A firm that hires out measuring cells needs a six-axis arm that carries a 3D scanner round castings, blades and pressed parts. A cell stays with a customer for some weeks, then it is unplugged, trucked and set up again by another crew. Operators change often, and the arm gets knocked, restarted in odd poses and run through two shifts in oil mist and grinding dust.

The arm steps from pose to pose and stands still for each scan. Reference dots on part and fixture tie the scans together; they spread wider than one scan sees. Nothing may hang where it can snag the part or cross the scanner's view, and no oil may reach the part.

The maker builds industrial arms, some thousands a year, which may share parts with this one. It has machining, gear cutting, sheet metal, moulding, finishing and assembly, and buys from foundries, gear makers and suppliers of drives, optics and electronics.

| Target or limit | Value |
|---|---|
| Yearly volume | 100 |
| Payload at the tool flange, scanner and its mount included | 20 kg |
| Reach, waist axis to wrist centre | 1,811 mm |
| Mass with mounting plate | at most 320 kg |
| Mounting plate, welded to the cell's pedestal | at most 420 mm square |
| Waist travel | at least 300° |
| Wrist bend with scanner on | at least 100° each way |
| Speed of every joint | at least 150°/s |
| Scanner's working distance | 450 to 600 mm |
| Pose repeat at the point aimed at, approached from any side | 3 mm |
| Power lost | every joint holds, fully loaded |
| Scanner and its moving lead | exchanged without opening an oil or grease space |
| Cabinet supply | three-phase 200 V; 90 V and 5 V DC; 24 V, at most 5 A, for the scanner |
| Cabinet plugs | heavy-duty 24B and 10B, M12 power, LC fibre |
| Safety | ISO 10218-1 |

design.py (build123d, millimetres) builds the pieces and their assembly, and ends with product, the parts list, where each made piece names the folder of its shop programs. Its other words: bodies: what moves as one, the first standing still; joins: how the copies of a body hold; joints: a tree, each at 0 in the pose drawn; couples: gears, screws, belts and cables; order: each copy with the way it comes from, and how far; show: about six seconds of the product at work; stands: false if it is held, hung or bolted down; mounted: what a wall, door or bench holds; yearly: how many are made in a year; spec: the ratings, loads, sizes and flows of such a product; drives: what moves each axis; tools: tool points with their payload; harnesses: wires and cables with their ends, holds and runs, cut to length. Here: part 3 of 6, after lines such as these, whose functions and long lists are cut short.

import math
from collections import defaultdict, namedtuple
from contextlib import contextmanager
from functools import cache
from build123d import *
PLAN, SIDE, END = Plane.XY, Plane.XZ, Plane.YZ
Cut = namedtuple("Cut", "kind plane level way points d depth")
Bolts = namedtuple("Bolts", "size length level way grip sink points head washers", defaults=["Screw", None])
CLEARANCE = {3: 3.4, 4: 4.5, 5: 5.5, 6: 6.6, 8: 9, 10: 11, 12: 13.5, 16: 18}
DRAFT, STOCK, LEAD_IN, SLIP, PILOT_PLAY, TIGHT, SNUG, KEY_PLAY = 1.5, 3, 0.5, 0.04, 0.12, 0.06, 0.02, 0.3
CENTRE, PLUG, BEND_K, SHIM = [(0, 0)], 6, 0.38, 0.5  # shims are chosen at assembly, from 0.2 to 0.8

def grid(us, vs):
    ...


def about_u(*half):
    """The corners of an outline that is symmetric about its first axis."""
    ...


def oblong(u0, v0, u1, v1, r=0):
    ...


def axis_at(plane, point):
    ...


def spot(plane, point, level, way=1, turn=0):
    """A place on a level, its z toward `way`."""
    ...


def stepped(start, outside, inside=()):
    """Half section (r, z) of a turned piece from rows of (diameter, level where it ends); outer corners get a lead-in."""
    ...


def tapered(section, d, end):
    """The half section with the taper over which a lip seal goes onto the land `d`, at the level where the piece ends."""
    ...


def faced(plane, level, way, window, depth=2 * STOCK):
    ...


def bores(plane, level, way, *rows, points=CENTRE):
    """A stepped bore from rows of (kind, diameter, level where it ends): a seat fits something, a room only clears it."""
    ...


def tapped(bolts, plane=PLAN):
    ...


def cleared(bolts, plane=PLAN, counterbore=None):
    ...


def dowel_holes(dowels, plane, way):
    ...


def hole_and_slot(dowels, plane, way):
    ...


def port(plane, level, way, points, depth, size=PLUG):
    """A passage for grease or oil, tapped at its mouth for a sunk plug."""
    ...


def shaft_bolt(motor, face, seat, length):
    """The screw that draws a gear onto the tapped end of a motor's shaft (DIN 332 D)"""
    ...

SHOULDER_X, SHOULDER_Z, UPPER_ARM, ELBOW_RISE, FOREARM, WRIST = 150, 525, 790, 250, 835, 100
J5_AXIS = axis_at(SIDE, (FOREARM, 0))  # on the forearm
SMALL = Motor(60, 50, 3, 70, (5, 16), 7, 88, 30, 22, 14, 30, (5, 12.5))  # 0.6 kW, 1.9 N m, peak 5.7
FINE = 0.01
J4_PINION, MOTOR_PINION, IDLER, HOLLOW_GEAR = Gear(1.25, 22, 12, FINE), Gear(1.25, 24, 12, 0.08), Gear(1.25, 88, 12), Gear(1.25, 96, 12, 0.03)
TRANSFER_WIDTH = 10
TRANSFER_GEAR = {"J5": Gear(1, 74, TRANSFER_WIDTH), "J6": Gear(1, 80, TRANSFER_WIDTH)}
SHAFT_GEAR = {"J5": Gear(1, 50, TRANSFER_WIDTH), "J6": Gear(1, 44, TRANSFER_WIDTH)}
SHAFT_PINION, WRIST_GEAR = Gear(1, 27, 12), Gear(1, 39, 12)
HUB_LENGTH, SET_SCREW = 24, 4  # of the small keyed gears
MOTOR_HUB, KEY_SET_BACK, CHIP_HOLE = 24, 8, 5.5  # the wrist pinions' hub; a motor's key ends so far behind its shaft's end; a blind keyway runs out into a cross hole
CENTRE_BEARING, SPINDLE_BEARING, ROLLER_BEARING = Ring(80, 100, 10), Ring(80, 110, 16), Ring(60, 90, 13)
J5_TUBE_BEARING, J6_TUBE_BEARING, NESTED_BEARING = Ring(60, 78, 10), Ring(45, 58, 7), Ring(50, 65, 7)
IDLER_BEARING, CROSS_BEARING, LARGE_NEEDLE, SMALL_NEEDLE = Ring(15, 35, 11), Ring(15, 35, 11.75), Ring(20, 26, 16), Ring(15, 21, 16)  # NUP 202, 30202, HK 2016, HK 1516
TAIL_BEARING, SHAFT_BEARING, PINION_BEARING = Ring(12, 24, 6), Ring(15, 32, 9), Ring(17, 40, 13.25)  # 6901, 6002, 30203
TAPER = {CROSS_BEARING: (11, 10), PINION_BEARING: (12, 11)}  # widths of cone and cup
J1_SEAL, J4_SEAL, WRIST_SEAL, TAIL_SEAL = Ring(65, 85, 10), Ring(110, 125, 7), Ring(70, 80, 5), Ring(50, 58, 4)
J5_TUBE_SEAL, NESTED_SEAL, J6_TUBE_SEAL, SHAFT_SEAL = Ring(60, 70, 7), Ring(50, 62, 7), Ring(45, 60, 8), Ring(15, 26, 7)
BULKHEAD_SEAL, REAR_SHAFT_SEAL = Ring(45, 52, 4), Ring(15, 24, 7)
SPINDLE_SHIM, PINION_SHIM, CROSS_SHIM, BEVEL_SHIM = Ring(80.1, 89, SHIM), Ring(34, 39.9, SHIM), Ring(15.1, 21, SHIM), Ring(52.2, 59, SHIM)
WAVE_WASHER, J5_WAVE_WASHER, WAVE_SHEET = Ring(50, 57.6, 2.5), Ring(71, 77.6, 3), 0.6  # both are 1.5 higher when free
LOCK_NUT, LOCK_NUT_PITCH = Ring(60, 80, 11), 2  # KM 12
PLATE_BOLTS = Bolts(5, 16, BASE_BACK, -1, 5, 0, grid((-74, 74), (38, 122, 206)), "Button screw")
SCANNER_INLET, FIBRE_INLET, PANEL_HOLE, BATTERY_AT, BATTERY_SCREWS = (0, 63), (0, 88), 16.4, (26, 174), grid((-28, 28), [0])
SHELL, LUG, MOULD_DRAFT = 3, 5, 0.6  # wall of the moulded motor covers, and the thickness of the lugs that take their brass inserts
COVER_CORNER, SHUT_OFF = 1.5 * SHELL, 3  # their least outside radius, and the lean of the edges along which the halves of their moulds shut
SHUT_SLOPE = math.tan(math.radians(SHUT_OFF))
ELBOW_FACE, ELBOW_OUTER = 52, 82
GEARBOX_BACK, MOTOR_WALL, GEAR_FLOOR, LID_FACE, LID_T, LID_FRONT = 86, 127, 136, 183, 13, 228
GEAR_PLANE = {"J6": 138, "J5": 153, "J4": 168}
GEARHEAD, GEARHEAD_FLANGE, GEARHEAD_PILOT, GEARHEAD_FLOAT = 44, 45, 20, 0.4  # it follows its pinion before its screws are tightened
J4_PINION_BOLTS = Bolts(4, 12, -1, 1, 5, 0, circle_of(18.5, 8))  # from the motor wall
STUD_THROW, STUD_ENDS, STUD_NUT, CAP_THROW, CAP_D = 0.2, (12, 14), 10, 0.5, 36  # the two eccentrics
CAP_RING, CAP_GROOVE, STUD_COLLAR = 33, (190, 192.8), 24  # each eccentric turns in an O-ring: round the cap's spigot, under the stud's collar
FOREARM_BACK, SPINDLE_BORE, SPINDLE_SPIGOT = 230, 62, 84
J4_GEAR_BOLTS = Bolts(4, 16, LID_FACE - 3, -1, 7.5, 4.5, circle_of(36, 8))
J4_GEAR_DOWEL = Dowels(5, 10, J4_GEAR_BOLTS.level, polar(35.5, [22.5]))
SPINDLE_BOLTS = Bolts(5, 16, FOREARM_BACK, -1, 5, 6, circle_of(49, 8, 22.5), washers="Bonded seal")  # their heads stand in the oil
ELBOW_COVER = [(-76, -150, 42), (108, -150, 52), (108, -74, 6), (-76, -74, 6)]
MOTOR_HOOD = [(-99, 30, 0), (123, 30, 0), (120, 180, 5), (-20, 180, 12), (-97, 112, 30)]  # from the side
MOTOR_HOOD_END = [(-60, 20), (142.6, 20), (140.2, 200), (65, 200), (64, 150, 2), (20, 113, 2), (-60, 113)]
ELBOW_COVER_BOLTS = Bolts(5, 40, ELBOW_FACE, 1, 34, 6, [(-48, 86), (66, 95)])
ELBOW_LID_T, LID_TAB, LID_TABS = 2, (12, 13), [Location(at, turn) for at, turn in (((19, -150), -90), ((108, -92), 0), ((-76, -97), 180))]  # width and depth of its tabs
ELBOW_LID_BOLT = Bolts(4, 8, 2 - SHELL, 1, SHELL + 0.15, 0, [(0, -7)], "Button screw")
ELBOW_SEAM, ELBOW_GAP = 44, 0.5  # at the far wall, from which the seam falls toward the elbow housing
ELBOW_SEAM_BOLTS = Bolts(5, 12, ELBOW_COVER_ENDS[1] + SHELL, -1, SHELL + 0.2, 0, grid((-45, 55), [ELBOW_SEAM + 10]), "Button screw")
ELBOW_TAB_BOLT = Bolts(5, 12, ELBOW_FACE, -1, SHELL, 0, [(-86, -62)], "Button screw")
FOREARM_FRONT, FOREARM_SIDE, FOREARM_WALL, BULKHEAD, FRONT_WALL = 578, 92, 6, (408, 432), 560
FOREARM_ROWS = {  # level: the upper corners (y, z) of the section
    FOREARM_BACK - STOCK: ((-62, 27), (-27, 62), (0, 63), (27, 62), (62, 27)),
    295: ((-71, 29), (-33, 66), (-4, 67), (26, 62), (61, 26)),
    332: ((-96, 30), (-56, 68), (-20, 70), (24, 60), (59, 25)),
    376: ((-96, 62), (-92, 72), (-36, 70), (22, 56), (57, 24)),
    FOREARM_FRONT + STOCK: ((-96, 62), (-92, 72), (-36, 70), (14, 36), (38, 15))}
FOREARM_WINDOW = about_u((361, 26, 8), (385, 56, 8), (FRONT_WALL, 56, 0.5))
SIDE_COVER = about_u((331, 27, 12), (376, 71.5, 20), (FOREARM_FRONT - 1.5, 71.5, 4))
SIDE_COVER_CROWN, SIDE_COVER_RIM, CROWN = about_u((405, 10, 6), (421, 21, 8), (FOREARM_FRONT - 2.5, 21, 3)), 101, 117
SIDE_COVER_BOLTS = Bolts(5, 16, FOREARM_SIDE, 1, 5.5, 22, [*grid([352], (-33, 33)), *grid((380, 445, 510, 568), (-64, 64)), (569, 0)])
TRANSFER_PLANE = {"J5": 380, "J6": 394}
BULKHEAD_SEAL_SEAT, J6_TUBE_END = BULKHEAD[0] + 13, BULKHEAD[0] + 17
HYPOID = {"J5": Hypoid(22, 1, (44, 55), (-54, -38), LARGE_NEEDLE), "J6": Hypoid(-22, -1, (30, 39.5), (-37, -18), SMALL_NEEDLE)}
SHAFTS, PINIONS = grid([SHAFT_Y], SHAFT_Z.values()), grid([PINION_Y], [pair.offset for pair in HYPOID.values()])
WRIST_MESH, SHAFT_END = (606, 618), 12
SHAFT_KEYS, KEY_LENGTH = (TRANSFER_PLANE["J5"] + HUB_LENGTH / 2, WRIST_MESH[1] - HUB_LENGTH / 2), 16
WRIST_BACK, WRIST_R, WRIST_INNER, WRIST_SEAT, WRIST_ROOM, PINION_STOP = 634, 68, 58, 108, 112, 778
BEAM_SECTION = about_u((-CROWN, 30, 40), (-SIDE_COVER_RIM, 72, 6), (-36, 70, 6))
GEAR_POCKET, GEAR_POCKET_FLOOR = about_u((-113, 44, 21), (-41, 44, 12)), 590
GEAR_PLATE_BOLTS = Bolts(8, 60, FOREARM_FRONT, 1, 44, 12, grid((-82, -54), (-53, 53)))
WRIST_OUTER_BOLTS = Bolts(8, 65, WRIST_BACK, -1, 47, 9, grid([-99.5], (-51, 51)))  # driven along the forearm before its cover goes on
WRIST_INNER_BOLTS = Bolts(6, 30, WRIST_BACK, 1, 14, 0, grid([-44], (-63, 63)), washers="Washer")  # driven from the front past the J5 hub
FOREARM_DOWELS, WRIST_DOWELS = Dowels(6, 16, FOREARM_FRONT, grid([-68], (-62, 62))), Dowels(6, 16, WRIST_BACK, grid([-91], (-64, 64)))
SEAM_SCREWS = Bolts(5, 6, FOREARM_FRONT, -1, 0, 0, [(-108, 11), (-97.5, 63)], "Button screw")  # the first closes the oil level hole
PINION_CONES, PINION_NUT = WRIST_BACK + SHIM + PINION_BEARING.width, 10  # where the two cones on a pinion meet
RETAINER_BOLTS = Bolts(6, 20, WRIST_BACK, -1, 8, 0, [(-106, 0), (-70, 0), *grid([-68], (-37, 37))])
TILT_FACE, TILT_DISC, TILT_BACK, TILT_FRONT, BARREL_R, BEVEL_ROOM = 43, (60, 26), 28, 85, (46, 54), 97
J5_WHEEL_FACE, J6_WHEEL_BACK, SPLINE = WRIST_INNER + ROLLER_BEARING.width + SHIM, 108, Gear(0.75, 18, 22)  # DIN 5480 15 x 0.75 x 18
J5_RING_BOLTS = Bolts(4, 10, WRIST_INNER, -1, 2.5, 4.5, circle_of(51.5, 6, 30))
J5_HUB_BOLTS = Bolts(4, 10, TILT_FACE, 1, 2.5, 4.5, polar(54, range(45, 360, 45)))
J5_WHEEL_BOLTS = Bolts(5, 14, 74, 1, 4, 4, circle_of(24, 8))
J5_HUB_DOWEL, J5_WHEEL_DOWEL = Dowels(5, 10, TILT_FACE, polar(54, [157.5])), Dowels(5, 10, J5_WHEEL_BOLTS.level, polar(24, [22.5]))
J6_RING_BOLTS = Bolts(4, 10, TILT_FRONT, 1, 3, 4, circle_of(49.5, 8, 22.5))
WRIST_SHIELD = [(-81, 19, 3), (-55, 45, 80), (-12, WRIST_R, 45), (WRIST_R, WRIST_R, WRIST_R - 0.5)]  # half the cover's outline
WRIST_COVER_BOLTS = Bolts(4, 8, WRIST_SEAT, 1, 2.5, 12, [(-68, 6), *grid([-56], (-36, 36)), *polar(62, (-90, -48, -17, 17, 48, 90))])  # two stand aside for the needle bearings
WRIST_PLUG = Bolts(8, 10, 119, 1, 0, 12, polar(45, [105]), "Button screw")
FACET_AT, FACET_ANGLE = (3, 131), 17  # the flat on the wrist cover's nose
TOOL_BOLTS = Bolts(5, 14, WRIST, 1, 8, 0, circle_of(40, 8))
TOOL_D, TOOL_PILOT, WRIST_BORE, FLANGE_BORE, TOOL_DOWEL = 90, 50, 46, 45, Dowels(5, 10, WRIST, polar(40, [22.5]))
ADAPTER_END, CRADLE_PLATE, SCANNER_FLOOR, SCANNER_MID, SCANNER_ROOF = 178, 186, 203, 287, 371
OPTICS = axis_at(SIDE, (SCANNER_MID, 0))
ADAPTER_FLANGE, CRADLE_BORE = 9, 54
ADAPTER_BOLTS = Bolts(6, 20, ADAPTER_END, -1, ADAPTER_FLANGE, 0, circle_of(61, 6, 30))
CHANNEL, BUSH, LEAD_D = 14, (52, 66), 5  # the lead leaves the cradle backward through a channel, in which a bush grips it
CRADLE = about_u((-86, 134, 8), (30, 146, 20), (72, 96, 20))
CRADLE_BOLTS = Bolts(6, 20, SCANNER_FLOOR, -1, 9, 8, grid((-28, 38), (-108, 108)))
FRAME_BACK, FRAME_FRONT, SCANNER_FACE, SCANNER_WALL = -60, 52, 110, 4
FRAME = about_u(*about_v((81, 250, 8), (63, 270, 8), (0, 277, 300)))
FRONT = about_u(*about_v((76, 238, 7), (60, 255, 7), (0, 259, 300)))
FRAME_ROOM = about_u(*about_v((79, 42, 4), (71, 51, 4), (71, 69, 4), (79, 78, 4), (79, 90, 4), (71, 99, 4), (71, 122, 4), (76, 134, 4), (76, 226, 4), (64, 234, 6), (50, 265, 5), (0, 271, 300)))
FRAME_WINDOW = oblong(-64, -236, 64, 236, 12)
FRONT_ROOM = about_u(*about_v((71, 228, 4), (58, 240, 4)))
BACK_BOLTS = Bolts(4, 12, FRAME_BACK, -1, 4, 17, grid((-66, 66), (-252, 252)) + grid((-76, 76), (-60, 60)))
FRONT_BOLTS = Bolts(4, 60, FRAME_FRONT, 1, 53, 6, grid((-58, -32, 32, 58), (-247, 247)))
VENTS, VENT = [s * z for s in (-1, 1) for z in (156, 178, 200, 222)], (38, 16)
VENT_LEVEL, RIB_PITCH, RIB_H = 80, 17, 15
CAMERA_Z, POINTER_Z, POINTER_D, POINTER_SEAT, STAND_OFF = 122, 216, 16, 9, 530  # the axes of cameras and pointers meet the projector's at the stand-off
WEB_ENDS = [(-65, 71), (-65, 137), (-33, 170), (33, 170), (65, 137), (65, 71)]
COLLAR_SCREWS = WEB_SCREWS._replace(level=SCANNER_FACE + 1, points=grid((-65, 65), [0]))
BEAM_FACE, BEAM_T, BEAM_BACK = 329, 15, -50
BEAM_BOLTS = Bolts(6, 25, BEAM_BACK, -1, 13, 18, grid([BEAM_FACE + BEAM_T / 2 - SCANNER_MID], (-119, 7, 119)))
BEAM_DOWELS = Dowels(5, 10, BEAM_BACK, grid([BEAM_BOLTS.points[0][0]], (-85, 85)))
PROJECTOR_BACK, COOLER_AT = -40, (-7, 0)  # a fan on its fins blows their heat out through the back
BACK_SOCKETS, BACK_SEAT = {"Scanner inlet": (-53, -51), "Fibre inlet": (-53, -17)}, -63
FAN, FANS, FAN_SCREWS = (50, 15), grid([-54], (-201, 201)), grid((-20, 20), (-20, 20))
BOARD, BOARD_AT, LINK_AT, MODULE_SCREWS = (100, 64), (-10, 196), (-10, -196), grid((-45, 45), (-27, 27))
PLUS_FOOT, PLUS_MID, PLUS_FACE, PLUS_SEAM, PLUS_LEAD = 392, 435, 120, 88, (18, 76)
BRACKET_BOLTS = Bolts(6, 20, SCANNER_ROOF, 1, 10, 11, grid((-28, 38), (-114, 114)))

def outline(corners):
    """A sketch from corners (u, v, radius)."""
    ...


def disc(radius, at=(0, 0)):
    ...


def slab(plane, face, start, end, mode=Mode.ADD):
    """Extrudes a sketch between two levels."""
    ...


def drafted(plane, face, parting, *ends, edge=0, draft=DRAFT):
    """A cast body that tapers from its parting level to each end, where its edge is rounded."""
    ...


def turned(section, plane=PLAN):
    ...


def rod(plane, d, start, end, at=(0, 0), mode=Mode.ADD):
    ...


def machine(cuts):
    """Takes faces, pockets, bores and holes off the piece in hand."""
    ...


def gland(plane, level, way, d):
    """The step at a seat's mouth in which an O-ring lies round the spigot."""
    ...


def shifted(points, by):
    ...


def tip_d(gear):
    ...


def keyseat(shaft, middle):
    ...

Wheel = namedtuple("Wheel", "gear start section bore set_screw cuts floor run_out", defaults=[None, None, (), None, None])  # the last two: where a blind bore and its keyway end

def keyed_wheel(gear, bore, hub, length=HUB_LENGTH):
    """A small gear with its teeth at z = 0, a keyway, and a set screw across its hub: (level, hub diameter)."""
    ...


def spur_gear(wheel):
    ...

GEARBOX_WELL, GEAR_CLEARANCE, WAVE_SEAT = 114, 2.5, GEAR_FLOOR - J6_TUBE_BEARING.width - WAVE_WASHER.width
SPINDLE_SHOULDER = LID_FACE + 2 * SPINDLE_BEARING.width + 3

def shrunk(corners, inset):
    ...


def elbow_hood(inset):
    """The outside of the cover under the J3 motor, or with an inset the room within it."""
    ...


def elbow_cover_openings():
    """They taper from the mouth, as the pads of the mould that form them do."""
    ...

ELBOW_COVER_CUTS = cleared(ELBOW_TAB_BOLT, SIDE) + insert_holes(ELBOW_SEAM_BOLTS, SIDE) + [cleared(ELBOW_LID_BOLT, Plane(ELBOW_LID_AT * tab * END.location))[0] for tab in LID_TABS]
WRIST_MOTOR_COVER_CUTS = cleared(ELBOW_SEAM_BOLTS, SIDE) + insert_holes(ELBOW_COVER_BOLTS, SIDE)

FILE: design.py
def elbow_cover_form():
    (tab_x, tab_z), seat = ELBOW_TAB_BOLT.points[0], ELBOW_SEAM_BOLTS.level
    with BuildPart() as form:
        add(elbow_hood(0))
        add(elbow_cover_openings(), mode=Mode.SUBTRACT)
        slab(SIDE, outline(oblong(tab_x - 7, tab_z - 8, tab_x + 12, tab_z + 8, 2)), ELBOW_FACE - SHELL, ELBOW_FACE)
        add(elbow_hood(SHELL), mode=Mode.SUBTRACT)
        add([drafted(SIDE, outline(oblong(x - 8, z - 18, x + 8, z + 8, 3)), seat, seat + LUG) for x, z in ELBOW_SEAM_BOLTS.points])
    return form.part


def make_elbow_cover():
    with BuildPart() as cover:
        add(elbow_cover_form())
        machine(ELBOW_COVER_CUTS)
    return cover.part


def motor_hood(inset):
    """The outside of the cover over the wrist's motors, or with an inset the room within it."""
    with BuildPart() as hood:
        slab(SIDE, shrunk(MOTOR_HOOD, inset), 70, -150)
        slab(END, shrunk(MOTOR_HOOD_END, inset), -110, 130, Mode.INTERSECT)
        rims = hood.faces().sort_by(Axis.Z)[0].edges() + hood.faces().sort_by(Axis.Y)[0].edges()
        fillet(hood.edges() - rims - hood.edges().filter_by(Axis.Y).filter_by(lambda edge: edge.center().Y > 0)
               - hood.edges().filter_by(Axis.X).filter_by(lambda edge: edge.center().Z < MOTOR_HOOD[2][1] - 2 * SHELL), COVER_CORNER - inset)
    return hood.part


ELBOW_SEAM_PLANE = Plane((0, -ELBOW_SEAM_BOLTS.level, ELBOW_SEAM), z_dir=(0, -SHUT_SLOPE, 1))


def wrist_motor_cover_openings():
    """Toward the gearbox and toward the elbow housing; they taper upward, as the pads of the mould that form them do."""
    with BuildPart() as openings:
        for corners, top in (((94, -66, 132, 138.2), 174), ((80, -68, 120, -25), 120), ((-110, -70, 110, 4 - ELBOW_FACE), MOTOR_HOOD_END[-1][1])):
            add(drafted(PLAN, outline(oblong(*corners)), MOTOR_HOOD[0][1] - 2, top, draft=SHUT_OFF))
    return openings.part


def wrist_motor_cover_form():
    with BuildPart() as form:
        add(motor_hood(0))
        add(motor_hood(SHELL), mode=Mode.SUBTRACT)
        split(bisect_by=ELBOW_SEAM_PLANE)
        split(bisect_by=SIDE.offset(ELBOW_FACE), keep=Keep.BOTTOM)
        add(wrist_motor_cover_openings(), mode=Mode.SUBTRACT)
        slab(PLAN, outline(oblong(-38, -80, -8, 14, 12)), 100, 125, Mode.SUBTRACT)  # the scanner's leads go on
        add([drafted(PLAN, outline(oblong(x - 8, -ELBOW_FACE, x + 8, LUG - ELBOW_FACE)), 111, z - 8, draft=MOULD_DRAFT) for x, z in ELBOW_COVER_BOLTS.points])
    return form.part


def make_wrist_motor_cover():
    with BuildPart() as cover:
        add(wrist_motor_cover_form())
        machine(WRIST_MOTOR_COVER_CUTS)
    return cover.part


TAB_ROOT = ELBOW_LID_BOLT.level - 2 * ELBOW_LID_T
ELBOW_LID_CUTS = [tapped(ELBOW_LID_BOLT, Plane(tab * END.location))[0] for tab in LID_TABS]


def elbow_lid_face():
    with BuildSketch() as face:
        add(shrunk(ELBOW_COVER, 2))
        add([tab * outline(oblong(TAB_ROOT, -LID_TAB[0] / 2 - ELBOW_LID_T, 1, LID_TAB[0] / 2 + ELBOW_LID_T)) for tab in LID_TABS], mode=Mode.SUBTRACT)
    return face.face()


def make_elbow_lid():
    t, wall, (width, depth) = ELBOW_LID_T, ELBOW_LID_BOLT.level, LID_TAB
    bent = SIDE.offset(-width / 2) * outline([(TAB_ROOT - 1, 0), (wall - t, 0, t), (wall - t, -depth), (wall, -depth), (wall, t, 2 * t), (TAB_ROOT - 1, t)])
    with BuildPart() as lid:
        slab(PLAN, elbow_lid_face(), 0, t)
        add([tab * Solid.extrude(bent, SIDE.z_dir * width) for tab in LID_TABS])
        machine(ELBOW_LID_CUTS)
    return lid.part


SPINDLE_SEAL_AT, J5_WAVE_SEAT = FOREARM_BACK - 8 - J5_TUBE_SEAL.width, FOREARM_BACK - 6
SPINDLE_END = J5_WAVE_SEAT + J5_WAVE_WASHER.width + J5_TUBE_BEARING.width
SPINDLE = stepped(LID_FACE - 3, [(SPINDLE_BEARING.bore, SPINDLE_SHOULDER), (87, SPINDLE_SHOULDER + 1), (J4_SEAL.bore, FOREARM_BACK), (SPINDLE_SPIGOT - SLIP, SPINDLE_END)],
                  [(SPINDLE_BORE, SPINDLE_SEAL_AT), (J5_TUBE_SEAL.outer, FOREARM_BACK - 8), (72, J5_WAVE_SEAT), (J5_TUBE_BEARING.outer, SPINDLE_END)])
SPINDLE_CUTS = [*tapped(J4_GEAR_BOLTS), *cleared(SPINDLE_BOLTS), dowel_holes(J4_GEAR_DOWEL, PLAN, -1)]


def make_spindle():
    with BuildPart() as spindle:
        add(turned(SPINDLE))
        machine(SPINDLE_CUTS)
    return spindle.part


GEAR_SEAT = {"J5": 58, "J6": 48}  # where the gears are shrunk onto the two drive tubes
TRANSFER_HUB, NESTED_SEAL_AT, NESTED_BEARING_AT = -18, -5, 3  # from the J5 transfer gear's teeth
J4_GEAR_PILOT = SPINDLE_BEARING.bore + FINE  # ground true to the hardened teeth, as the other gears' bores are
J4_WHEEL = Wheel(HOLLOW_GEAR, GEAR_PLANE["J4"], stepped(
    GEAR_PLANE["J4"], [(tip_d(HOLLOW_GEAR), LID_FACE - 3), (89, LID_FACE - SHIM)], [(SPINDLE_BORE, LID_FACE - 3), (J4_GEAR_PILOT, LID_FACE - SHIM)]),
    cuts=[*cleared(J4_GEAR_BOLTS), Cut("ream", PLAN, GEAR_PLANE["J4"], -1, J4_GEAR_DOWEL.points, J4_GEAR_DOWEL.d, HOLLOW_GEAR.width + 1)])
TUBE_WHEEL = {j: Wheel(HOLLOW_GEAR, 0, stepped(0, [(tip_d(HOLLOW_GEAR), HOLLOW_GEAR.width)], [(d, HOLLOW_GEAR.width)])) for j, d in GEAR_SEAT.items()}
TRANSFER_WHEEL = {
    "J5": Wheel(TRANSFER_GEAR["J5"], 0, stepped(TRANSFER_HUB, [(71, 0), (tip_d(TRANSFER_GEAR["J5"]), TRANSFER_WIDTH)],
                                                [(GEAR_SEAT["J5"], NESTED_SEAL_AT), (NESTED_SEAL.outer, NESTED_BEARING_AT), (NESTED_BEARING.outer, TRANSFER_WIDTH)])),
    "J6": Wheel(TRANSFER_GEAR["J6"], 0, stepped(0, [(tip_d(TRANSFER_GEAR["J6"]), TRANSFER_WIDTH)], [(GEAR_SEAT["J6"], TRANSFER_WIDTH)]))}
IDLER_WHEEL = Wheel(IDLER, 0, stepped(0, [(tip_d(IDLER), IDLER.width)], [(31, 1), (IDLER_BEARING.outer - SNUG, IDLER.width)]))  # the fits leave its C3 bearing 0.01 to 0.035 of clearance
MOTOR_TIP = MOTOR_WALL + SMALL.shaft_l  # the J5 and J6 pinions are cups, screwed against the ends of their shafts
PINION_END = {"J5": GEAR_PLANE["J5"] + MOTOR_PINION.width, "J6": GEAR_PLANE["J6"] + HUB_LENGTH}
PINION_BOLT = {joint: shaft_bolt(SMALL, MOTOR_WALL, level, 16) for joint, level in PINION_END.items()}
MOTOR_WHEEL = {joint: Wheel(MOTOR_PINION, GEAR_PLANE[joint], section, SMALL.shaft, None, cleared(PINION_BOLT[joint]), MOTOR_TIP, run_out) for joint, section, run_out in (
    ("J5", stepped(GEAR_FLOOR - 1, [(MOTOR_HUB, GEAR_PLANE["J5"]), (tip_d(MOTOR_PINION), PINION_END["J5"])]), MOTOR_TIP - KEY_SET_BACK + 0.5),
    ("J6", stepped(GEAR_PLANE["J6"], [(tip_d(MOTOR_PINION), GEAR_PLANE["J6"] + MOTOR_PINION.width), (MOTOR_HUB, PINION_END["J6"])]), MOTOR_TIP - 3.5))}
J4_PINION_FOOT = MOTOR_WALL + J4_PINION_BOLTS.level
J4_PINION_WHEEL = Wheel(J4_PINION, GEAR_PLANE["J4"], stepped(J4_PINION_FOOT - 3, [  # cut on a solid shaft, which is screwed to the gearhead's flange
    (GEARHEAD_PILOT - SNUG, J4_PINION_FOOT), (GEARHEAD_FLANGE, J4_PINION_FOOT + J4_PINION_BOLTS.grip), (22, GEAR_PLANE["J4"]), (tip_d(J4_PINION), GEAR_PLANE["J4"] + J4_PINION.width),
    (23, LID_FACE - 1), (LARGE_NEEDLE.bore, LID_FACE + LARGE_NEEDLE.width)]), cuts=cleared(J4_PINION_BOLTS._replace(level=J4_PINION_FOOT)))
SHAFT_WHEEL = {joint: keyed_wheel(gear, SHAFT_END, 22) for joint, gear in SHAFT_GEAR.items()}
SHAFT_PINION_WHEEL, WRIST_WHEEL = (Wheel(gear, 0, stepped(0, [(tip_d(gear), gear.width), (23, length)], [(SHAFT_END, length)]), SHAFT_END)
                                   for gear, length in ((SHAFT_PINION, HUB_LENGTH), (WRIST_GEAR, PINION_CONES - TAPER[PINION_BEARING][0] - WRIST_MESH[0])))


def make_j4_gear():
    return spur_gear(J4_WHEEL)


def make_j5_tube_gear():
    return spur_gear(TUBE_WHEEL["J5"])


def make_j6_tube_gear():
    return spur_gear(TUBE_WHEEL["J6"])


def make_j5_transfer_gear():
    return spur_gear(TRANSFER_WHEEL["J5"])


def make_j6_transfer_gear():
    return spur_gear(TRANSFER_WHEEL["J6"])


def make_idler():
    return spur_gear(IDLER_WHEEL)


def make_motor_pinion():
    return spur_gear(MOTOR_WHEEL["J6"])


def make_j5_motor_pinion():
    return spur_gear(MOTOR_WHEEL["J5"])


def make_j4_pinion():
    with BuildPart() as pinion:
        add(spur_gear(J4_PINION_WHEEL._replace(cuts=())))
        add(turned(J4_PINION_WHEEL.section).split(PLAN.offset(GEAR_FLOOR), Keep.BOTTOM))  # its flange
        machine(J4_PINION_WHEEL.cuts)
    return pinion.part


def make_shaft_gear():
    return spur_gear(SHAFT_WHEEL["J6"])


def make_j5_shaft_gear():
    return spur_gear(SHAFT_WHEEL["J5"])


def make_shaft_pinion():
    return spur_gear(SHAFT_PINION_WHEEL)


def make_wrist_gear():
    return spur_gear(WRIST_WHEEL)


STUD_THREAD, STUD_JOURNAL = (MOTOR_WALL - 18, MOTOR_WALL + 1), (GEAR_PLANE["J6"] + 1, LID_FACE)
IDLER_STUD = stepped(STUD_THREAD[0], [(STUD_NUT, STUD_THREAD[1]), (STUD_ENDS[0] - SNUG, GEAR_FLOOR), (STUD_COLLAR, STUD_JOURNAL[0]), (IDLER_BEARING.bore + 2 * STUD_THROW + 0.1, STUD_JOURNAL[1]),
                                      (STUD_ENDS[1] - SNUG, LID_FACE + 9)])
STUD_EYE = Cut("drill", END, STUD_NUT / 2, 1, [(0, STUD_THREAD[0] + 4)], 3, STUD_NUT)  # a pin turns it before its nut is tightened
IDLER_SPACER = stepped(0, [(20, 4)], [(IDLER_BEARING.bore + 0.2, 4)])
J5_TUBE_END, J6_TUBE_START = TRANSFER_PLANE["J5"] + NESTED_SEAL_AT - 1, GEARBOX_WELL - 4
J5_TUBE = stepped(GEAR_PLANE["J5"], [
    (GEAR_SEAT["J5"] + TIGHT, GEAR_PLANE["J5"] + HOLLOW_GEAR.width), (J5_TUBE_BEARING.bore, SPINDLE_END), (64, TRANSFER_PLANE["J5"] + TRANSFER_HUB),
    (GEAR_SEAT["J5"] + TIGHT, J5_TUBE_END)], [(52, J5_TUBE_END)])
J6_TUBE = tapered(tapered(stepped(J6_TUBE_START, [
    (J6_TUBE_BEARING.bore, GEAR_FLOOR), (GEAR_SEAT["J6"] + TIGHT, GEAR_PLANE["J6"] + HOLLOW_GEAR.width), (NESTED_BEARING.bore, TRANSFER_PLANE["J5"] + TRANSFER_WIDTH),
    (54, TRANSFER_PLANE["J6"]), (GEAR_SEAT["J6"] + TIGHT, BULKHEAD[0] + 1), (J6_TUBE_BEARING.bore, J6_TUBE_END)], [(40, J6_TUBE_END)]),
    J6_TUBE_SEAL.bore, J6_TUBE_START), BULKHEAD_SEAL.bore, J6_TUBE_END)
LINER, LINER_D, LINER_WALL = (J6_TUBE_START - 2, FOREARM_FRONT), 38, 1.5  # it lies dry inside the J6 tube


def make_idler_stud():
    """Its journal is ground off centre, so that turning it sets the idlers into their hollow gears."""
    with BuildPart() as stud:
        add(turned(IDLER_STUD))
        slab(PLAN, (disc(IDLER_BEARING.bore) - disc(IDLER_BEARING.bore / 2, (STUD_THROW, 0))).face(), *STUD_JOURNAL, Mode.SUBTRACT)
        machine([STUD_EYE])
    return stud.part


def make_idler_spacer():
    return turned(IDLER_SPACER)


def make_j5_tube():
    return turned(J5_TUBE)


def make_j6_tube():
    return turned(J6_TUBE)


def make_cable_liner():
    with BuildPart() as liner:
        rod(PLAN, LINER_D, *LINER)
        rod(PLAN, LINER_D - 2 * LINER_WALL, *LINER, mode=Mode.SUBTRACT)
    return liner.part

# ================================================================ forearm
def forearm_section(level, wall=0):
    corners = [(y - wall * (y > 30 or -(y < -60)) - wall * 0.4 * (0 < y <= 30), z - wall * (1 if i in (1, 2, 3) else 0.4)) for i, (y, z) in enumerate(FOREARM_ROWS[level])]
    (y0, z0), (y1, z1), lean = corners[0], corners[-1], math.tan(math.radians(DRAFT))
    rounded = [(*corner, r) for corner, r in zip(corners, (5, 5, 14, 16, 16))]
    return END.offset(level) * outline(about_u((y0 - z0 * lean, 0, 0), *rounded, (y1 + z1 * lean, 0, 0)))


def forearm_form():
    with BuildPart() as form:
        loft([forearm_section(level) for level in FOREARM_ROWS], ruled=True)
        slab(SIDE, outline(about_u((FOREARM_BACK - STOCK + 0.1, 0), (FOREARM_BACK - 1.3, 80), (FOREARM_FRONT + 1.3, 80), (FOREARM_FRONT + STOCK - 0.1, 0))), -80, 120, Mode.INTERSECT)
    return form.part


def forearm_core():
    with BuildPart() as core:
        loft([forearm_section(level, FOREARM_WALL) for level in FOREARM_ROWS], ruled=True)
        slab(END, outline(oblong(-76, -80, 80, 80)), FOREARM_BACK + 18, FRONT_WALL, Mode.INTERSECT)
        slab(SIDE, outline(FOREARM_WINDOW), 60, FOREARM_SIDE + 30)
        slab(END, outline(oblong(-FOREARM_SIDE - 8, -80, 80, 80)), *BULKHEAD, Mode.SUBTRACT)
    return core.part


# Behind the bulkhead the transfer gears run in a room that lip seals close at both ends, half full of fluid grease, which goes in at one port and out at the other
FOREARM_PORTS = [cut for x, y in ((390, 56), (262, 62)) for cut in port(SIDE, -y - 0.5, -1, [(x, 0)], 14)]
FOREARM_CUTS = [
    faced(END, FOREARM_BACK, -1, (-70, -70, 70, 70)), *bores(END, FOREARM_BACK, -1, ("seat", SPINDLE_SPIGOT, FOREARM_BACK + 19)), *tapped(SPINDLE_BOLTS, END), gland(END, FOREARM_BACK, -1, SPINDLE_SPIGOT),
    *bores(END, BULKHEAD[0], -1, ("seat", J6_TUBE_BEARING.outer, BULKHEAD[0] + 8), ("seat", BULKHEAD_SEAL.outer, BULKHEAD_SEAL_SEAT), ("room", 47, J6_TUBE_END + 1),
           ("seat", LINER_D + TIGHT, BULKHEAD[1] + 1)),
    faced(END, FOREARM_FRONT, 1, (-105, -80, 50, 80)), *bores(END, FOREARM_FRONT, 1, ("seat", LINER_D + TIGHT, FRONT_WALL - 1)),
    *bores(END, FOREARM_FRONT, 1, ("seat", SHAFT_BEARING.outer, FOREARM_FRONT - SHAFT_BEARING.width), ("room", 28, FRONT_WALL - 1), points=SHAFTS),
    *bores(END, BULKHEAD[1], 1, ("ream", TAIL_BEARING.outer, BULKHEAD[0] - 1), points=SHAFTS),
    *tapped(GEAR_PLATE_BOLTS, END), *hole_and_slot(FOREARM_DOWELS, END, 1),
    faced(SIDE, FOREARM_SIDE, 1, (310, -80, 590, 80), 9), *tapped(SIDE_COVER_BOLTS, SIDE)]


def make_forearm():
    with BuildPart() as forearm:
        add(forearm_form())
        add(forearm_core(), mode=Mode.SUBTRACT)
        machine([*FOREARM_CUTS, *FOREARM_PORTS])
    return forearm.part


def forearm_cover_form():
    with BuildPart() as form:
        rim = [(u + (0.3 if u < 400 else -0.3), v - math.copysign(0.3, v), r) for u, v, r in SIDE_COVER]
        loft([SIDE.offset(level) * outline(c) for level, c in ((FOREARM_SIDE - 2, SIDE_COVER), (SIDE_COVER_RIM, rim), (CROWN, SIDE_COVER_CROWN))], ruled=True)
    return form.part


def forearm_cover_core():
    with BuildPart() as core:
        loft([SIDE.offset(FOREARM_SIDE - 2) * outline(FOREARM_WINDOW), SIDE.offset(CROWN - 5) * outline(about_u((410, 10, 4), (424, 21, 4), (FRONT_WALL - 4, 21, 4)))])
        slab(END, outline(oblong(-CROWN, -80, 2 - FOREARM_SIDE, 80)), *BULKHEAD, Mode.SUBTRACT)  # leaves a rib on the bulkhead
        slab(SIDE, outline(FOREARM_WINDOW), FOREARM_SIDE - 10, FOREARM_SIDE - 2)
    return core.part


FOREARM_COVER_CUTS = [faced(SIDE, FOREARM_SIDE, -1, (320, -80, 590, 80), 3), *cleared(SIDE_COVER_BOLTS, SIDE),
                      Cut("sink", SIDE, CROWN, 1, [(FOREARM_FRONT + 1, z) for _, z in SEAM_SCREWS.points], 10.5, CROWN - FOREARM_SIDE + 0.5)]


def make_forearm_cover():
    with BuildPart() as cover:
        add(forearm_cover_form())
        add(forearm_cover_core(), mode=Mode.SUBTRACT)
        machine(FOREARM_COVER_CUTS)
    return cover.part


DRIVE_SHAFT = stepped(TRANSFER_PLANE["J5"], [(SHAFT_END, BULKHEAD[0] + 2 + TAIL_BEARING.width), (REAR_SHAFT_SEAL.bore, BULKHEAD[1] + 2), (18, FOREARM_FRONT - SHAFT_BEARING.width),
                                             (SHAFT_BEARING.bore, WRIST_MESH[1] - HUB_LENGTH), (SHAFT_END + SNUG, WRIST_MESH[1])])
DRIVE_SHAFT_CUTS = [keyseat(SHAFT_END, z) for z in SHAFT_KEYS]


def make_drive_shaft():
    with BuildPart() as shaft:
        add(turned(DRIVE_SHAFT))
        machine(DRIVE_SHAFT_CUTS)
    return shaft.part


# ================================================================ wrist
WRIST_PORTS = [cut for way in (-1, 1) for cut in port(PLAN, way * 72, way, [(WRIST_MESH[0], -68)], 34)]  # oil goes in and out
GEAR_PLATE_CUTS = [
    Cut("pocket", END, WRIST_BACK, 1, GEAR_POCKET, 0, WRIST_BACK - GEAR_POCKET_FLOOR),
    *bores(END, GEAR_POCKET_FLOOR, 1, ("seat", SHAFT_SEAL.outer, GEAR_POCKET_FLOOR - SHAFT_SEAL.width), ("room", 23, FOREARM_FRONT - 1), points=SHAFTS),
    *cleared(GEAR_PLATE_BOLTS, END, 14), *cleared(WRIST_OUTER_BOLTS, END, 14), *tapped(WRIST_INNER_BOLTS, END), *WRIST_PORTS,
    tapped(SEAM_SCREWS, END)[0]._replace(depth=GEAR_POCKET_FLOOR - FOREARM_FRONT), dowel_holes(FOREARM_DOWELS, END, -1), *hole_and_slot(WRIST_DOWELS, END, 1)]


def make_gear_plate():
    with BuildPart() as plate:
        slab(END, outline(BEAM_SECTION), FOREARM_FRONT, WRIST_BACK)
        chamfer(plate.faces().sort_by(Axis.X)[-1].edges(), LEAD_IN)
        machine(GEAR_PLATE_CUTS)
    return plate.part


def make_bearing_retainer():
    with BuildPart() as retainer:
        with BuildSketch():
            add(outline(about_u((-112, 43.5, 20.5), (-61, 43.5, 5))))
            with Locations(*PINIONS):
                Circle(PINION_SHIM.bore / 2 - 2, mode=Mode.SUBTRACT)
            with Locations(*RETAINER_BOLTS.points):
                Circle(CLEARANCE[RETAINER_BOLTS.size] / 2, mode=Mode.SUBTRACT)
        extrude(amount=RETAINER_BOLTS.grip)
    return retainer.part


def wrist_body_form():
    inner, rim = STOCK - WRIST_INNER, -SIDE_COVER_RIM
    rows = ((WRIST_BACK - 5, rim, -36.5), (655, rim, -36.5), (712, rim, inner), (FOREARM - 25, -WRIST_SEAT - STOCK, inner), (FOREARM + 80, -WRIST_SEAT - STOCK, inner))
    with BuildPart() as form:
        loft([END.offset(level) * outline(about_u((-CROWN - 0.7, 0, 0), BEAM_SECTION[0], (eave, 72, 6), (y, 70, 6), (y + 1.5, 0, 0))) for level, eave, y in rows], ruled=True)
        slab(SIDE, outline(about_u((WRIST_BACK - 4, 0, 0), (WRIST_BACK - 2, 76, 0), (FOREARM + WRIST_R + 0.5, WRIST_R - 1, WRIST_R - 0.5))), 20, 130, Mode.INTERSECT)
    return form.part


def wrist_body_core():
    with BuildPart() as core:
        loft([END.offset(level) * outline(about_u((-110, 30, 20), (-98, 62, 8), (y, 62, 8))) for level, y in ((668, -58), (714, -65), (PINION_STOP - 30, -65))], ruled=True)
        for at in PINIONS:
            rod(END, 28, WRIST_BACK - 20, 680, at)
            rod(END, 12, PINION_STOP - 32, FOREARM - 44, at)
        add(turned([(0, 30), (37, 30), (37, J5_WHEEL_FACE + 6), (53, J5_WHEEL_FACE + 6, 3), (53, 140), (0, 140)], J5_AXIS))
    return core.part


WRIST_RECESS = shifted(about_u((-84, 20, 7), (-57, 47.5, 80), (-12, WRIST_R + 4, 45), (WRIST_R + 5, WRIST_R + 4, WRIST_R)), (FOREARM, 0))
WRIST_BODY_CUTS = [
    faced(END, WRIST_BACK, -1, (-125, -80, -25, 80)), *bores(END, WRIST_BACK, -1, ("seat", PINION_BEARING.outer, PINION_CONES + PINION_BEARING.width), ("room", PINION_SHIM.bore, 669), points=PINIONS),
    *[cut for at, pair in zip(PINIONS, HYPOID.values()) for cut in bores(END, PINION_STOP - 32, -1, ("deep seat", pair.needle.outer - SLIP, PINION_STOP), ("deep", pair.needle.bore + 2, FOREARM - 44), points=[at])],
    *tapped(WRIST_OUTER_BOLTS, END), *tapped(RETAINER_BOLTS, END), *cleared(WRIST_INNER_BOLTS, END), dowel_holes(WRIST_DOWELS, END, -1),
    *[Cut("pocket", SIDE, 34, -1, oblong(WRIST_BACK + WRIST_INNER_BOLTS.grip, side * 49, 712, side * 80, 7), 0, 17) for side in (-1, 1)],  # seats of the inner screws
    faced(SIDE, WRIST_INNER, -1, (714, -80, 910, 80)), *bores(J5_AXIS, WRIST_INNER, -1, ("seat", ROLLER_BEARING.outer, J5_WHEEL_FACE), ("room", 82, J5_WHEEL_FACE + 4)), *tapped(J5_RING_BOLTS, J5_AXIS),
    Cut("pocket", SIDE, CROWN + 2, 1, WRIST_RECESS, 0, CROWN + 2 - WRIST_SEAT), *bores(J5_AXIS, WRIST_SEAT, 1, ("seat", WRIST_ROOM, J5_WHEEL_FACE + 3.5)),
    gland(J5_AXIS, WRIST_SEAT, 1, WRIST_ROOM), *tapped(WRIST_COVER_BOLTS, J5_AXIS)]


def make_wrist_body():
    with BuildPart() as body:
        add(wrist_body_form())
        add(wrist_body_core(), mode=Mode.SUBTRACT)
        machine(WRIST_BODY_CUTS)
    return body.part


WRIST_COVER = [(0, 118), (14, 118), (14, 110), (52, 110), (52, WRIST_SEAT - 5), (55.5, WRIST_SEAT - 5), (55.95, WRIST_SEAT - 4.5), (55.95, WRIST_SEAT), (84, WRIST_SEAT),
               (84, CROWN), (66, CROWN), (36, 131, 60), (0, 131)]
WRIST_COVER_CUTS = [*cleared(WRIST_COVER_BOLTS), cleared(WRIST_PLUG, counterbore=18)[0], *tapped(WRIST_PLUG)]
FACET = Plane((FACET_AT[0], 0, FACET_AT[1]), x_dir=(0, 1, 0), z_dir=(math.sin(math.radians(FACET_ANGLE)), 0, math.cos(math.radians(FACET_ANGLE))))


def make_wrist_cover():
    with BuildPart() as cover:
        add(turned(WRIST_COVER))
        slab(PLAN, outline(about_u(*WRIST_SHIELD)), 0, FACET_AT[1], Mode.INTERSECT)
        split(bisect_by=FACET, keep=Keep.BOTTOM)
        machine(WRIST_COVER_CUTS)
    return cover.part


J5_HUB = stepped(TILT_FACE - 1.5, [(BEVEL_ROOM - SLIP, TILT_FACE), (119, TILT_FACE + 7), (WRIST_SEAL.bore, WRIST_INNER), (ROLLER_BEARING.bore, J5_WHEEL_BOLTS.level)],
                 [(90, TILT_FACE + 1), (CROSS_BEARING.outer, TILT_FACE + 1 + CROSS_BEARING.width), (29, J5_WHEEL_BOLTS.level - CROSS_BEARING.width), (CROSS_BEARING.outer, J5_WHEEL_BOLTS.level)])
CROSS_SPACER = CROSS_SHIM._replace(width=J5_WHEEL_BOLTS.level - TILT_FACE - 1 - 2 * TAPER[CROSS_BEARING][0])  # ground to preload the two cones
J5_HUB_CUTS = [*cleared(J5_HUB_BOLTS), *tapped(J5_WHEEL_BOLTS), dowel_holes(J5_WHEEL_DOWEL, PLAN, 1), Cut("ream", PLAN, TILT_FACE + 7, 1, J5_HUB_DOWEL.points, J5_HUB_DOWEL.d, 8)]
J5_RING = stepped(WRIST_INNER - 7, [(116, WRIST_INNER)], [(WRIST_SEAL.outer, WRIST_INNER - SHIM), (ROLLER_BEARING.outer, WRIST_INNER)])
J5_RING_CUTS = cleared(J5_RING_BOLTS)
J6_RING = stepped(TILT_FRONT, [(2 * BARREL_R[1] + 2, TILT_FRONT + 7)], [(WRIST_SEAL.outer, TILT_FRONT + 7)])
J6_RING_CUTS = cleared(J6_RING_BOLTS)


def make_j5_hub():
    with BuildPart() as hub:
        add(turned(J5_HUB))
        machine(J5_HUB_CUTS)
    return hub.part


def make_j5_bearing_ring():
    with BuildPart() as ring:
        add(turned(J5_RING))
        machine(J5_RING_CUTS)
    return ring.part


def make_j6_bearing_ring():
    with BuildPart() as ring:
        add(turned(J6_RING))
        machine(J6_RING_CUTS)
    return ring.part


def ridged(start, end):
    """The side view of a length whose ends lean from the parting."""
    return outline(about_u((start - 1, 0), (start + 0.6, 61), (end - 0.6, 61), (end + 1, 0)))


def tilting_housing_form():
    with BuildPart() as form:
        add(turned([(0, TILT_BACK - 5), (BARREL_R[0] - 1, TILT_BACK - 5), (BARREL_R[1], 50, 30), (BARREL_R[1], TILT_FRONT + 5), (0, TILT_FRONT + 5)], END))
        slab(SIDE, ridged(TILT_BACK - 2.5, TILT_FRONT + STOCK), -60, 60, Mode.INTERSECT)
        with BuildPart():
            rod(SIDE, 2 * TILT_DISC[0], TILT_DISC[1] - 2, TILT_FACE + 5)
            slab(END, ridged(-TILT_FACE - STOCK, -TILT_DISC[1]), -61, 61, Mode.INTERSECT)
    return form.part


def tilting_housing_core():
    return turned([(0, 0), (18, 0), (18, TILT_BACK + 12), (38, TILT_BACK + 12, 3), (38, TILT_FRONT + 30), (0, TILT_FRONT + 30)], END)


J6_BEARING_BACK, TAIL_END, TAIL_SEAL_AT = TILT_FRONT - ROLLER_BEARING.width, TILT_BACK + 2.5, TILT_BACK + 5
TILTING_HOUSING_CUTS = [
    faced(END, TILT_FRONT, 1, (-60, -60, 60, 60)), *tapped(J6_RING_BOLTS, END),
    *bores(END, TILT_FRONT, 1, ("seat", ROLLER_BEARING.outer, J6_BEARING_BACK - SHIM), ("room", 82, TAIL_SEAL_AT + TAIL_SEAL.width), ("seat", TAIL_SEAL.outer, TAIL_SEAL_AT),
           ("room", TAIL_SEAL.bore + 2, TAIL_END - 1), ("room", WRIST_BORE, TILT_BACK - 5)),
    *bores(SIDE, BARREL_R[1] + 1, 1, ("room", 122, TILT_FACE), ("seat", BEVEL_ROOM, 30)), *tapped(J5_HUB_BOLTS, SIDE), dowel_holes(J5_HUB_DOWEL, SIDE, 1)]


def make_tilting_housing():
    with BuildPart() as housing:
        add(tilting_housing_form())
        machine(TILTING_HOUSING_CUTS)
    return housing.part


RING_GEAR_SEAT, RING_GEAR_STOP, THREAD_RELIEF = 52, 60, (J6_BEARING_BACK - 2.5, J6_BEARING_BACK + 1)
TOOL_FLANGE = tapered(stepped(TAIL_END, [
    (TAIL_SEAL.bore, 40), (RING_GEAR_SEAT + TIGHT, RING_GEAR_STOP), (LOCK_NUT.bore, THREAD_RELIEF[0]), (57, THREAD_RELIEF[1]),  # M60 x 2 for the lock nut
    (ROLLER_BEARING.bore, TILT_FRONT), (WRIST_SEAL.bore, WRIST - 7), (TOOL_D, WRIST)], [(FLANGE_BORE, WRIST - 5), (TOOL_PILOT, WRIST)]), TAIL_SEAL.bore, TAIL_END)
TOOL_FLANGE_CUTS = [*tapped(TOOL_BOLTS), dowel_holes(TOOL_DOWEL, PLAN, 1)._replace(depth=8)]


def make_tool_flange():
    with BuildPart() as flange:
        add(turned(TOOL_FLANGE))
        machine(TOOL_FLANGE_CUTS)
    return flange.part


# ================================================================ scanner
ADAPTER = stepped(WRIST - 4, [(TOOL_PILOT - SLIP, WRIST), (TOOL_D, WRIST + TOOL_BOLTS.grip), (70, ADAPTER_END - ADAPTER_FLANGE), (140, ADAPTER_END), (60 - SLIP, ADAPTER_END + 3)],
                  [(FLANGE_BORE, ADAPTER_END + 3)])
DRIVER_HOLES = Cut("drill", PLAN, ADAPTER_END, 1, TOOL_BOLTS.points, 9, ADAPTER_FLANGE)
ADAPTER_CUTS = [Cut("drill", PLAN, WRIST, -1, TOOL_BOLTS.points, CLEARANCE[TOOL_BOLTS.size], TOOL_BOLTS.grip), Cut("drill", PLAN, ADAPTER_END, 1, ADAPTER_BOLTS.points, CLEARANCE[ADAPTER_BOLTS.size], ADAPTER_FLANGE),
                dowel_holes(TOOL_DOWEL, PLAN, -1)._replace(depth=9), DRIVER_HOLES]


def make_adapter():
    with BuildPart() as adapter:
        add(turned(ADAPTER))
        machine(ADAPTER_CUTS)
    return adapter.part


CRADLE_BOSS_D = 140
CRADLE_POCKET = [(-46, 72, 7), (58, 72, 7), (58, 98, 7), (28, 98, 3), (28, 126, 7), (-18, 126, 7), (-18, 98, 3), (-46, 98, 7)]
CRADLE_CUTS = [*bores(END, ADAPTER_END, -1, ("seat", 60, ADAPTER_END + 4), ("room", CRADLE_BORE, SCANNER_FLOOR + 1)), *tapped(ADAPTER_BOLTS, END), *cleared(CRADLE_BOLTS, END),
               DRIVER_HOLES._replace(plane=END, level=SCANNER_FLOOR, depth=SCANNER_FLOOR - ADAPTER_END), Cut("pocket", END, SCANNER_FLOOR, 1, oblong(15, -CHANNEL / 2, 82, CHANNEL / 2, 6), 0, CHANNEL),
               *[Cut("pocket", END, SCANNER_FLOOR, 1, [(u, side * v, r) for u, v, r in CRADLE_POCKET], 0, 13) for side in (-1, 1)]]


def make_cradle():
    with BuildPart() as cradle:
        slab(END, outline(CRADLE), CRADLE_PLATE, SCANNER_FLOOR)
        rod(END, CRADLE_BOSS_D, ADAPTER_END, CRADLE_PLATE)
        machine(CRADLE_CUTS)
    return cradle.part


def scanner_frame_form():
    parting, half = FRAME_BACK - 2, SCANNER_ROOF - SCANNER_MID + 4
    with BuildPart() as form:
        add(drafted(OPTICS, outline(FRAME), parting, FRAME_FRONT + 2, edge=4))
        add(drafted(OPTICS, outline(oblong(-half, -128, half, 128, 5)), parting, FRAME_FRONT - 3, draft=1.1))  # seats of cradle and bracket
    return form.part


def scanner_frame_core():
    with BuildPart() as core:
        add(drafted(OPTICS, outline(FRAME_ROOM), FRAME_BACK - 2, FRAME_FRONT - 8))
        add(drafted(OPTICS, outline(FRAME_WINDOW), FRAME_FRONT - 9, FRAME_FRONT + 2, draft=2))
    return core.part


FRAME_HOLES = Cut("drill", OPTICS, FRAME_FRONT, 1, grid((-12, 12), (-246, 246)), CLEARANCE[6], 8)  # it is held by them on the mill
FRAME_TAP = 16  # the holes for cradle and bracket go through the wall
SCANNER_FRAME_CUTS = [
    FRAME_HOLES, faced(OPTICS, FRAME_BACK, -1, (-95, -285, 95, 285), 3), *tapped(BACK_BOLTS, OPTICS), faced(OPTICS, FRAME_FRONT, 1, (-95, -285, 95, 285), 3), *tapped(FRONT_BOLTS, OPTICS),
    faced(END, SCANNER_FLOOR, -1, (-60, -135, 70, 135), 5), tapped(CRADLE_BOLTS, END)[0]._replace(depth=FRAME_TAP),
    faced(END, SCANNER_ROOF, 1, (-60, -135, 70, 135), 5), tapped(BRACKET_BOLTS, END)[0]._replace(depth=FRAME_TAP), *bores(END, SCANNER_ROOF, 1, ("room", 24, SCANNER_ROOF - 18), points=[PLUS_LEAD])]


def make_scanner_frame():
    with BuildPart() as frame:
        add(scanner_frame_form())
        add(scanner_frame_core(), mode=Mode.SUBTRACT)
        machine(SCANNER_FRAME_CUTS)
    return frame.part


MODULE_BOLTS = [Bolts(3, 8, BEAM_BACK, 1, 1.6, 0, shifted(MODULE_SCREWS, at)) for at in (BOARD_AT, LINK_AT)]


def scanner_back_form():
    outer, rib, beam, cooler, duct = FRAME_BACK - 5, 2.8, BEAM_BOLTS.points[0][0], axis_at(OPTICS, COOLER_AT), FAN[0] / 2 + 2
    with BuildPart() as form:
        add(drafted(OPTICS, outline(FRAME), FRAME_BACK - 2, FRAME_BACK + 2, outer))
        add(drafted(OPTICS, outline(oblong(-68, -234, 68, 234, 12)), FRAME_BACK + 2, FRAME_BACK - 1, draft=10), mode=Mode.SUBTRACT)
        add([drafted(OPTICS, outline(oblong(-78, z - rib, 78, z + rib)), outer + 1, outer - RIB_H, draft=2.5) for z in range(-238, 239, RIB_PITCH)])
        add([drafted(OPTICS, disc(bolts.size + 3, p), FRAME_BACK - 2, BEAM_BACK + 2, draft=4) for bolts in MODULE_BOLTS for p in bolts.points])
        add(drafted(OPTICS, outline(oblong(beam - 9, -130, beam + 9, 130, 8)), FRAME_BACK - 2, BEAM_BACK + 2, draft=4))  # the beam stands on this rail
        add(drafted(cooler, outline(oblong(-duct - 5, -duct - 5, duct + 5, duct + 5, 8)), FRAME_BACK - 2, BEAM_BACK + 2, draft=2))
        add(drafted(cooler, outline(oblong(-duct, -duct, duct, duct, 4)), BEAM_BACK + 2, FRAME_BACK - 1, draft=2), mode=Mode.SUBTRACT)
        add([drafted(OPTICS, disc(12.5, p), FRAME_BACK - 2, BACK_SEAT + PLATE_BOLTS.grip + 2, draft=4) for p in BACK_SOCKETS.values()])
    return form.part


SCANNER_BACK_CUTS = [
    faced(OPTICS, BEAM_BACK, 1, (-66, -232, 66, 232), 3),
    *[faced(OPTICS, FRAME_BACK, 1, window, 3) for window in ((-90, -285, -63, 285), (63, -285, 90, 285), (-90, 231, 90, 285), (-90, -285, 90, -231))],
    *[cut for bolts in MODULE_BOLTS for cut in tapped(bolts, OPTICS)], *cleared(BACK_BOLTS, OPTICS), *cleared(BEAM_BOLTS, OPTICS), dowel_holes(BEAM_DOWELS, OPTICS, 1),
    *[Cut("pocket", OPTICS, FRAME_BACK - 1, 1, shifted(oblong(-24, z - 5, 24, z + 5, 4.5), COOLER_AT), 0, 5) for z in (-RIB_PITCH / 2, RIB_PITCH / 2)],
    *bores(OPTICS, BACK_SEAT + PLATE_BOLTS.grip + 2, 1, ("sink", 26, BACK_SEAT + PLATE_BOLTS.grip), ("drill", PANEL_HOLE, BACK_SEAT), points=list(BACK_SOCKETS.values())),
    *bores(OPTICS, FRAME_BACK - 5 - RIB_H, -1, ("sink", 28, BACK_SEAT), points=list(BACK_SOCKETS.values()))]


def make_scanner_back():
    with BuildPart() as back:
        add(scanner_back_form())
        machine(SCANNER_BACK_CUTS)
    return back.part


def aimed(z):
    """An axis that leaves the scanner's face at z, toward the measuring point."""
    return Plane(spot(OPTICS, (0, z), SCANNER_FACE) * Rot(math.degrees(math.atan2(z, STAND_OFF)), 0, 0))


def camera_axis(side):
    return aimed(side * CAMERA_Z)


def scanner_front_form():
    parting = FRAME_FRONT - 2
    with BuildPart() as form:
        add(drafted(OPTICS, outline(FRONT), parting, SCANNER_FACE, edge=2.5))
        add(drafted(OPTICS, disc(82), parting, COLLAR_SCREWS.level, edge=3))
        for side in (-1, 1):
            centre = (0, side * CAMERA_Z)
            loft([OPTICS.offset(SCANNER_FACE - 1) * disc(52, centre), camera_axis(side).offset(14) * disc(41)])
            loft([OPTICS.offset(SCANNER_FACE - 1) * disc(16.5, (0, side * (POINTER_Z - 3))), aimed(side * POINTER_Z).offset(POINTER_SEAT) * disc(15)])
            for u, v in WEB_ENDS:
                web = Plane(spot(OPTICS, centre, SCANNER_FACE - 1, turn=side * math.degrees(math.atan2(v - CAMERA_Z, u))))
                loft([web * outline(oblong(36, -2.6, math.hypot(u, v - CAMERA_Z) - 3, 2.6)), web.offset(9 if v > CAMERA_Z else 7) * outline(oblong(37, -1.6, 45, 1.6))])
    return form.part


CAMERA_HOLES = grid([0], (-CAMERA_Z, CAMERA_Z))


def scanner_front_core():
    with BuildPart() as core:
        add(drafted(OPTICS, outline(FRONT_ROOM), FRAME_FRONT - 2, SCANNER_FACE - SCANNER_WALL, edge=2))
        add([drafted(OPTICS, disc(30, at), SCANNER_FACE - SCANNER_WALL - 1, SCANNER_FACE + 2, edge=3) for at in CAMERA_HOLES])
        with BuildSketch(END.offset(SCANNER_MID)), Locations(*grid([-VENT_LEVEL], VENTS)):
            RectangleRounded(*VENT, 3.5)
        extrude(amount=80, both=True)
    return core.part


POINTER_HOLES = [Cut("ream", aimed(side * POINTER_Z), POINTER_SEAT, 1, CENTRE, POINTER_D, 18) for side in (-1, 1)]
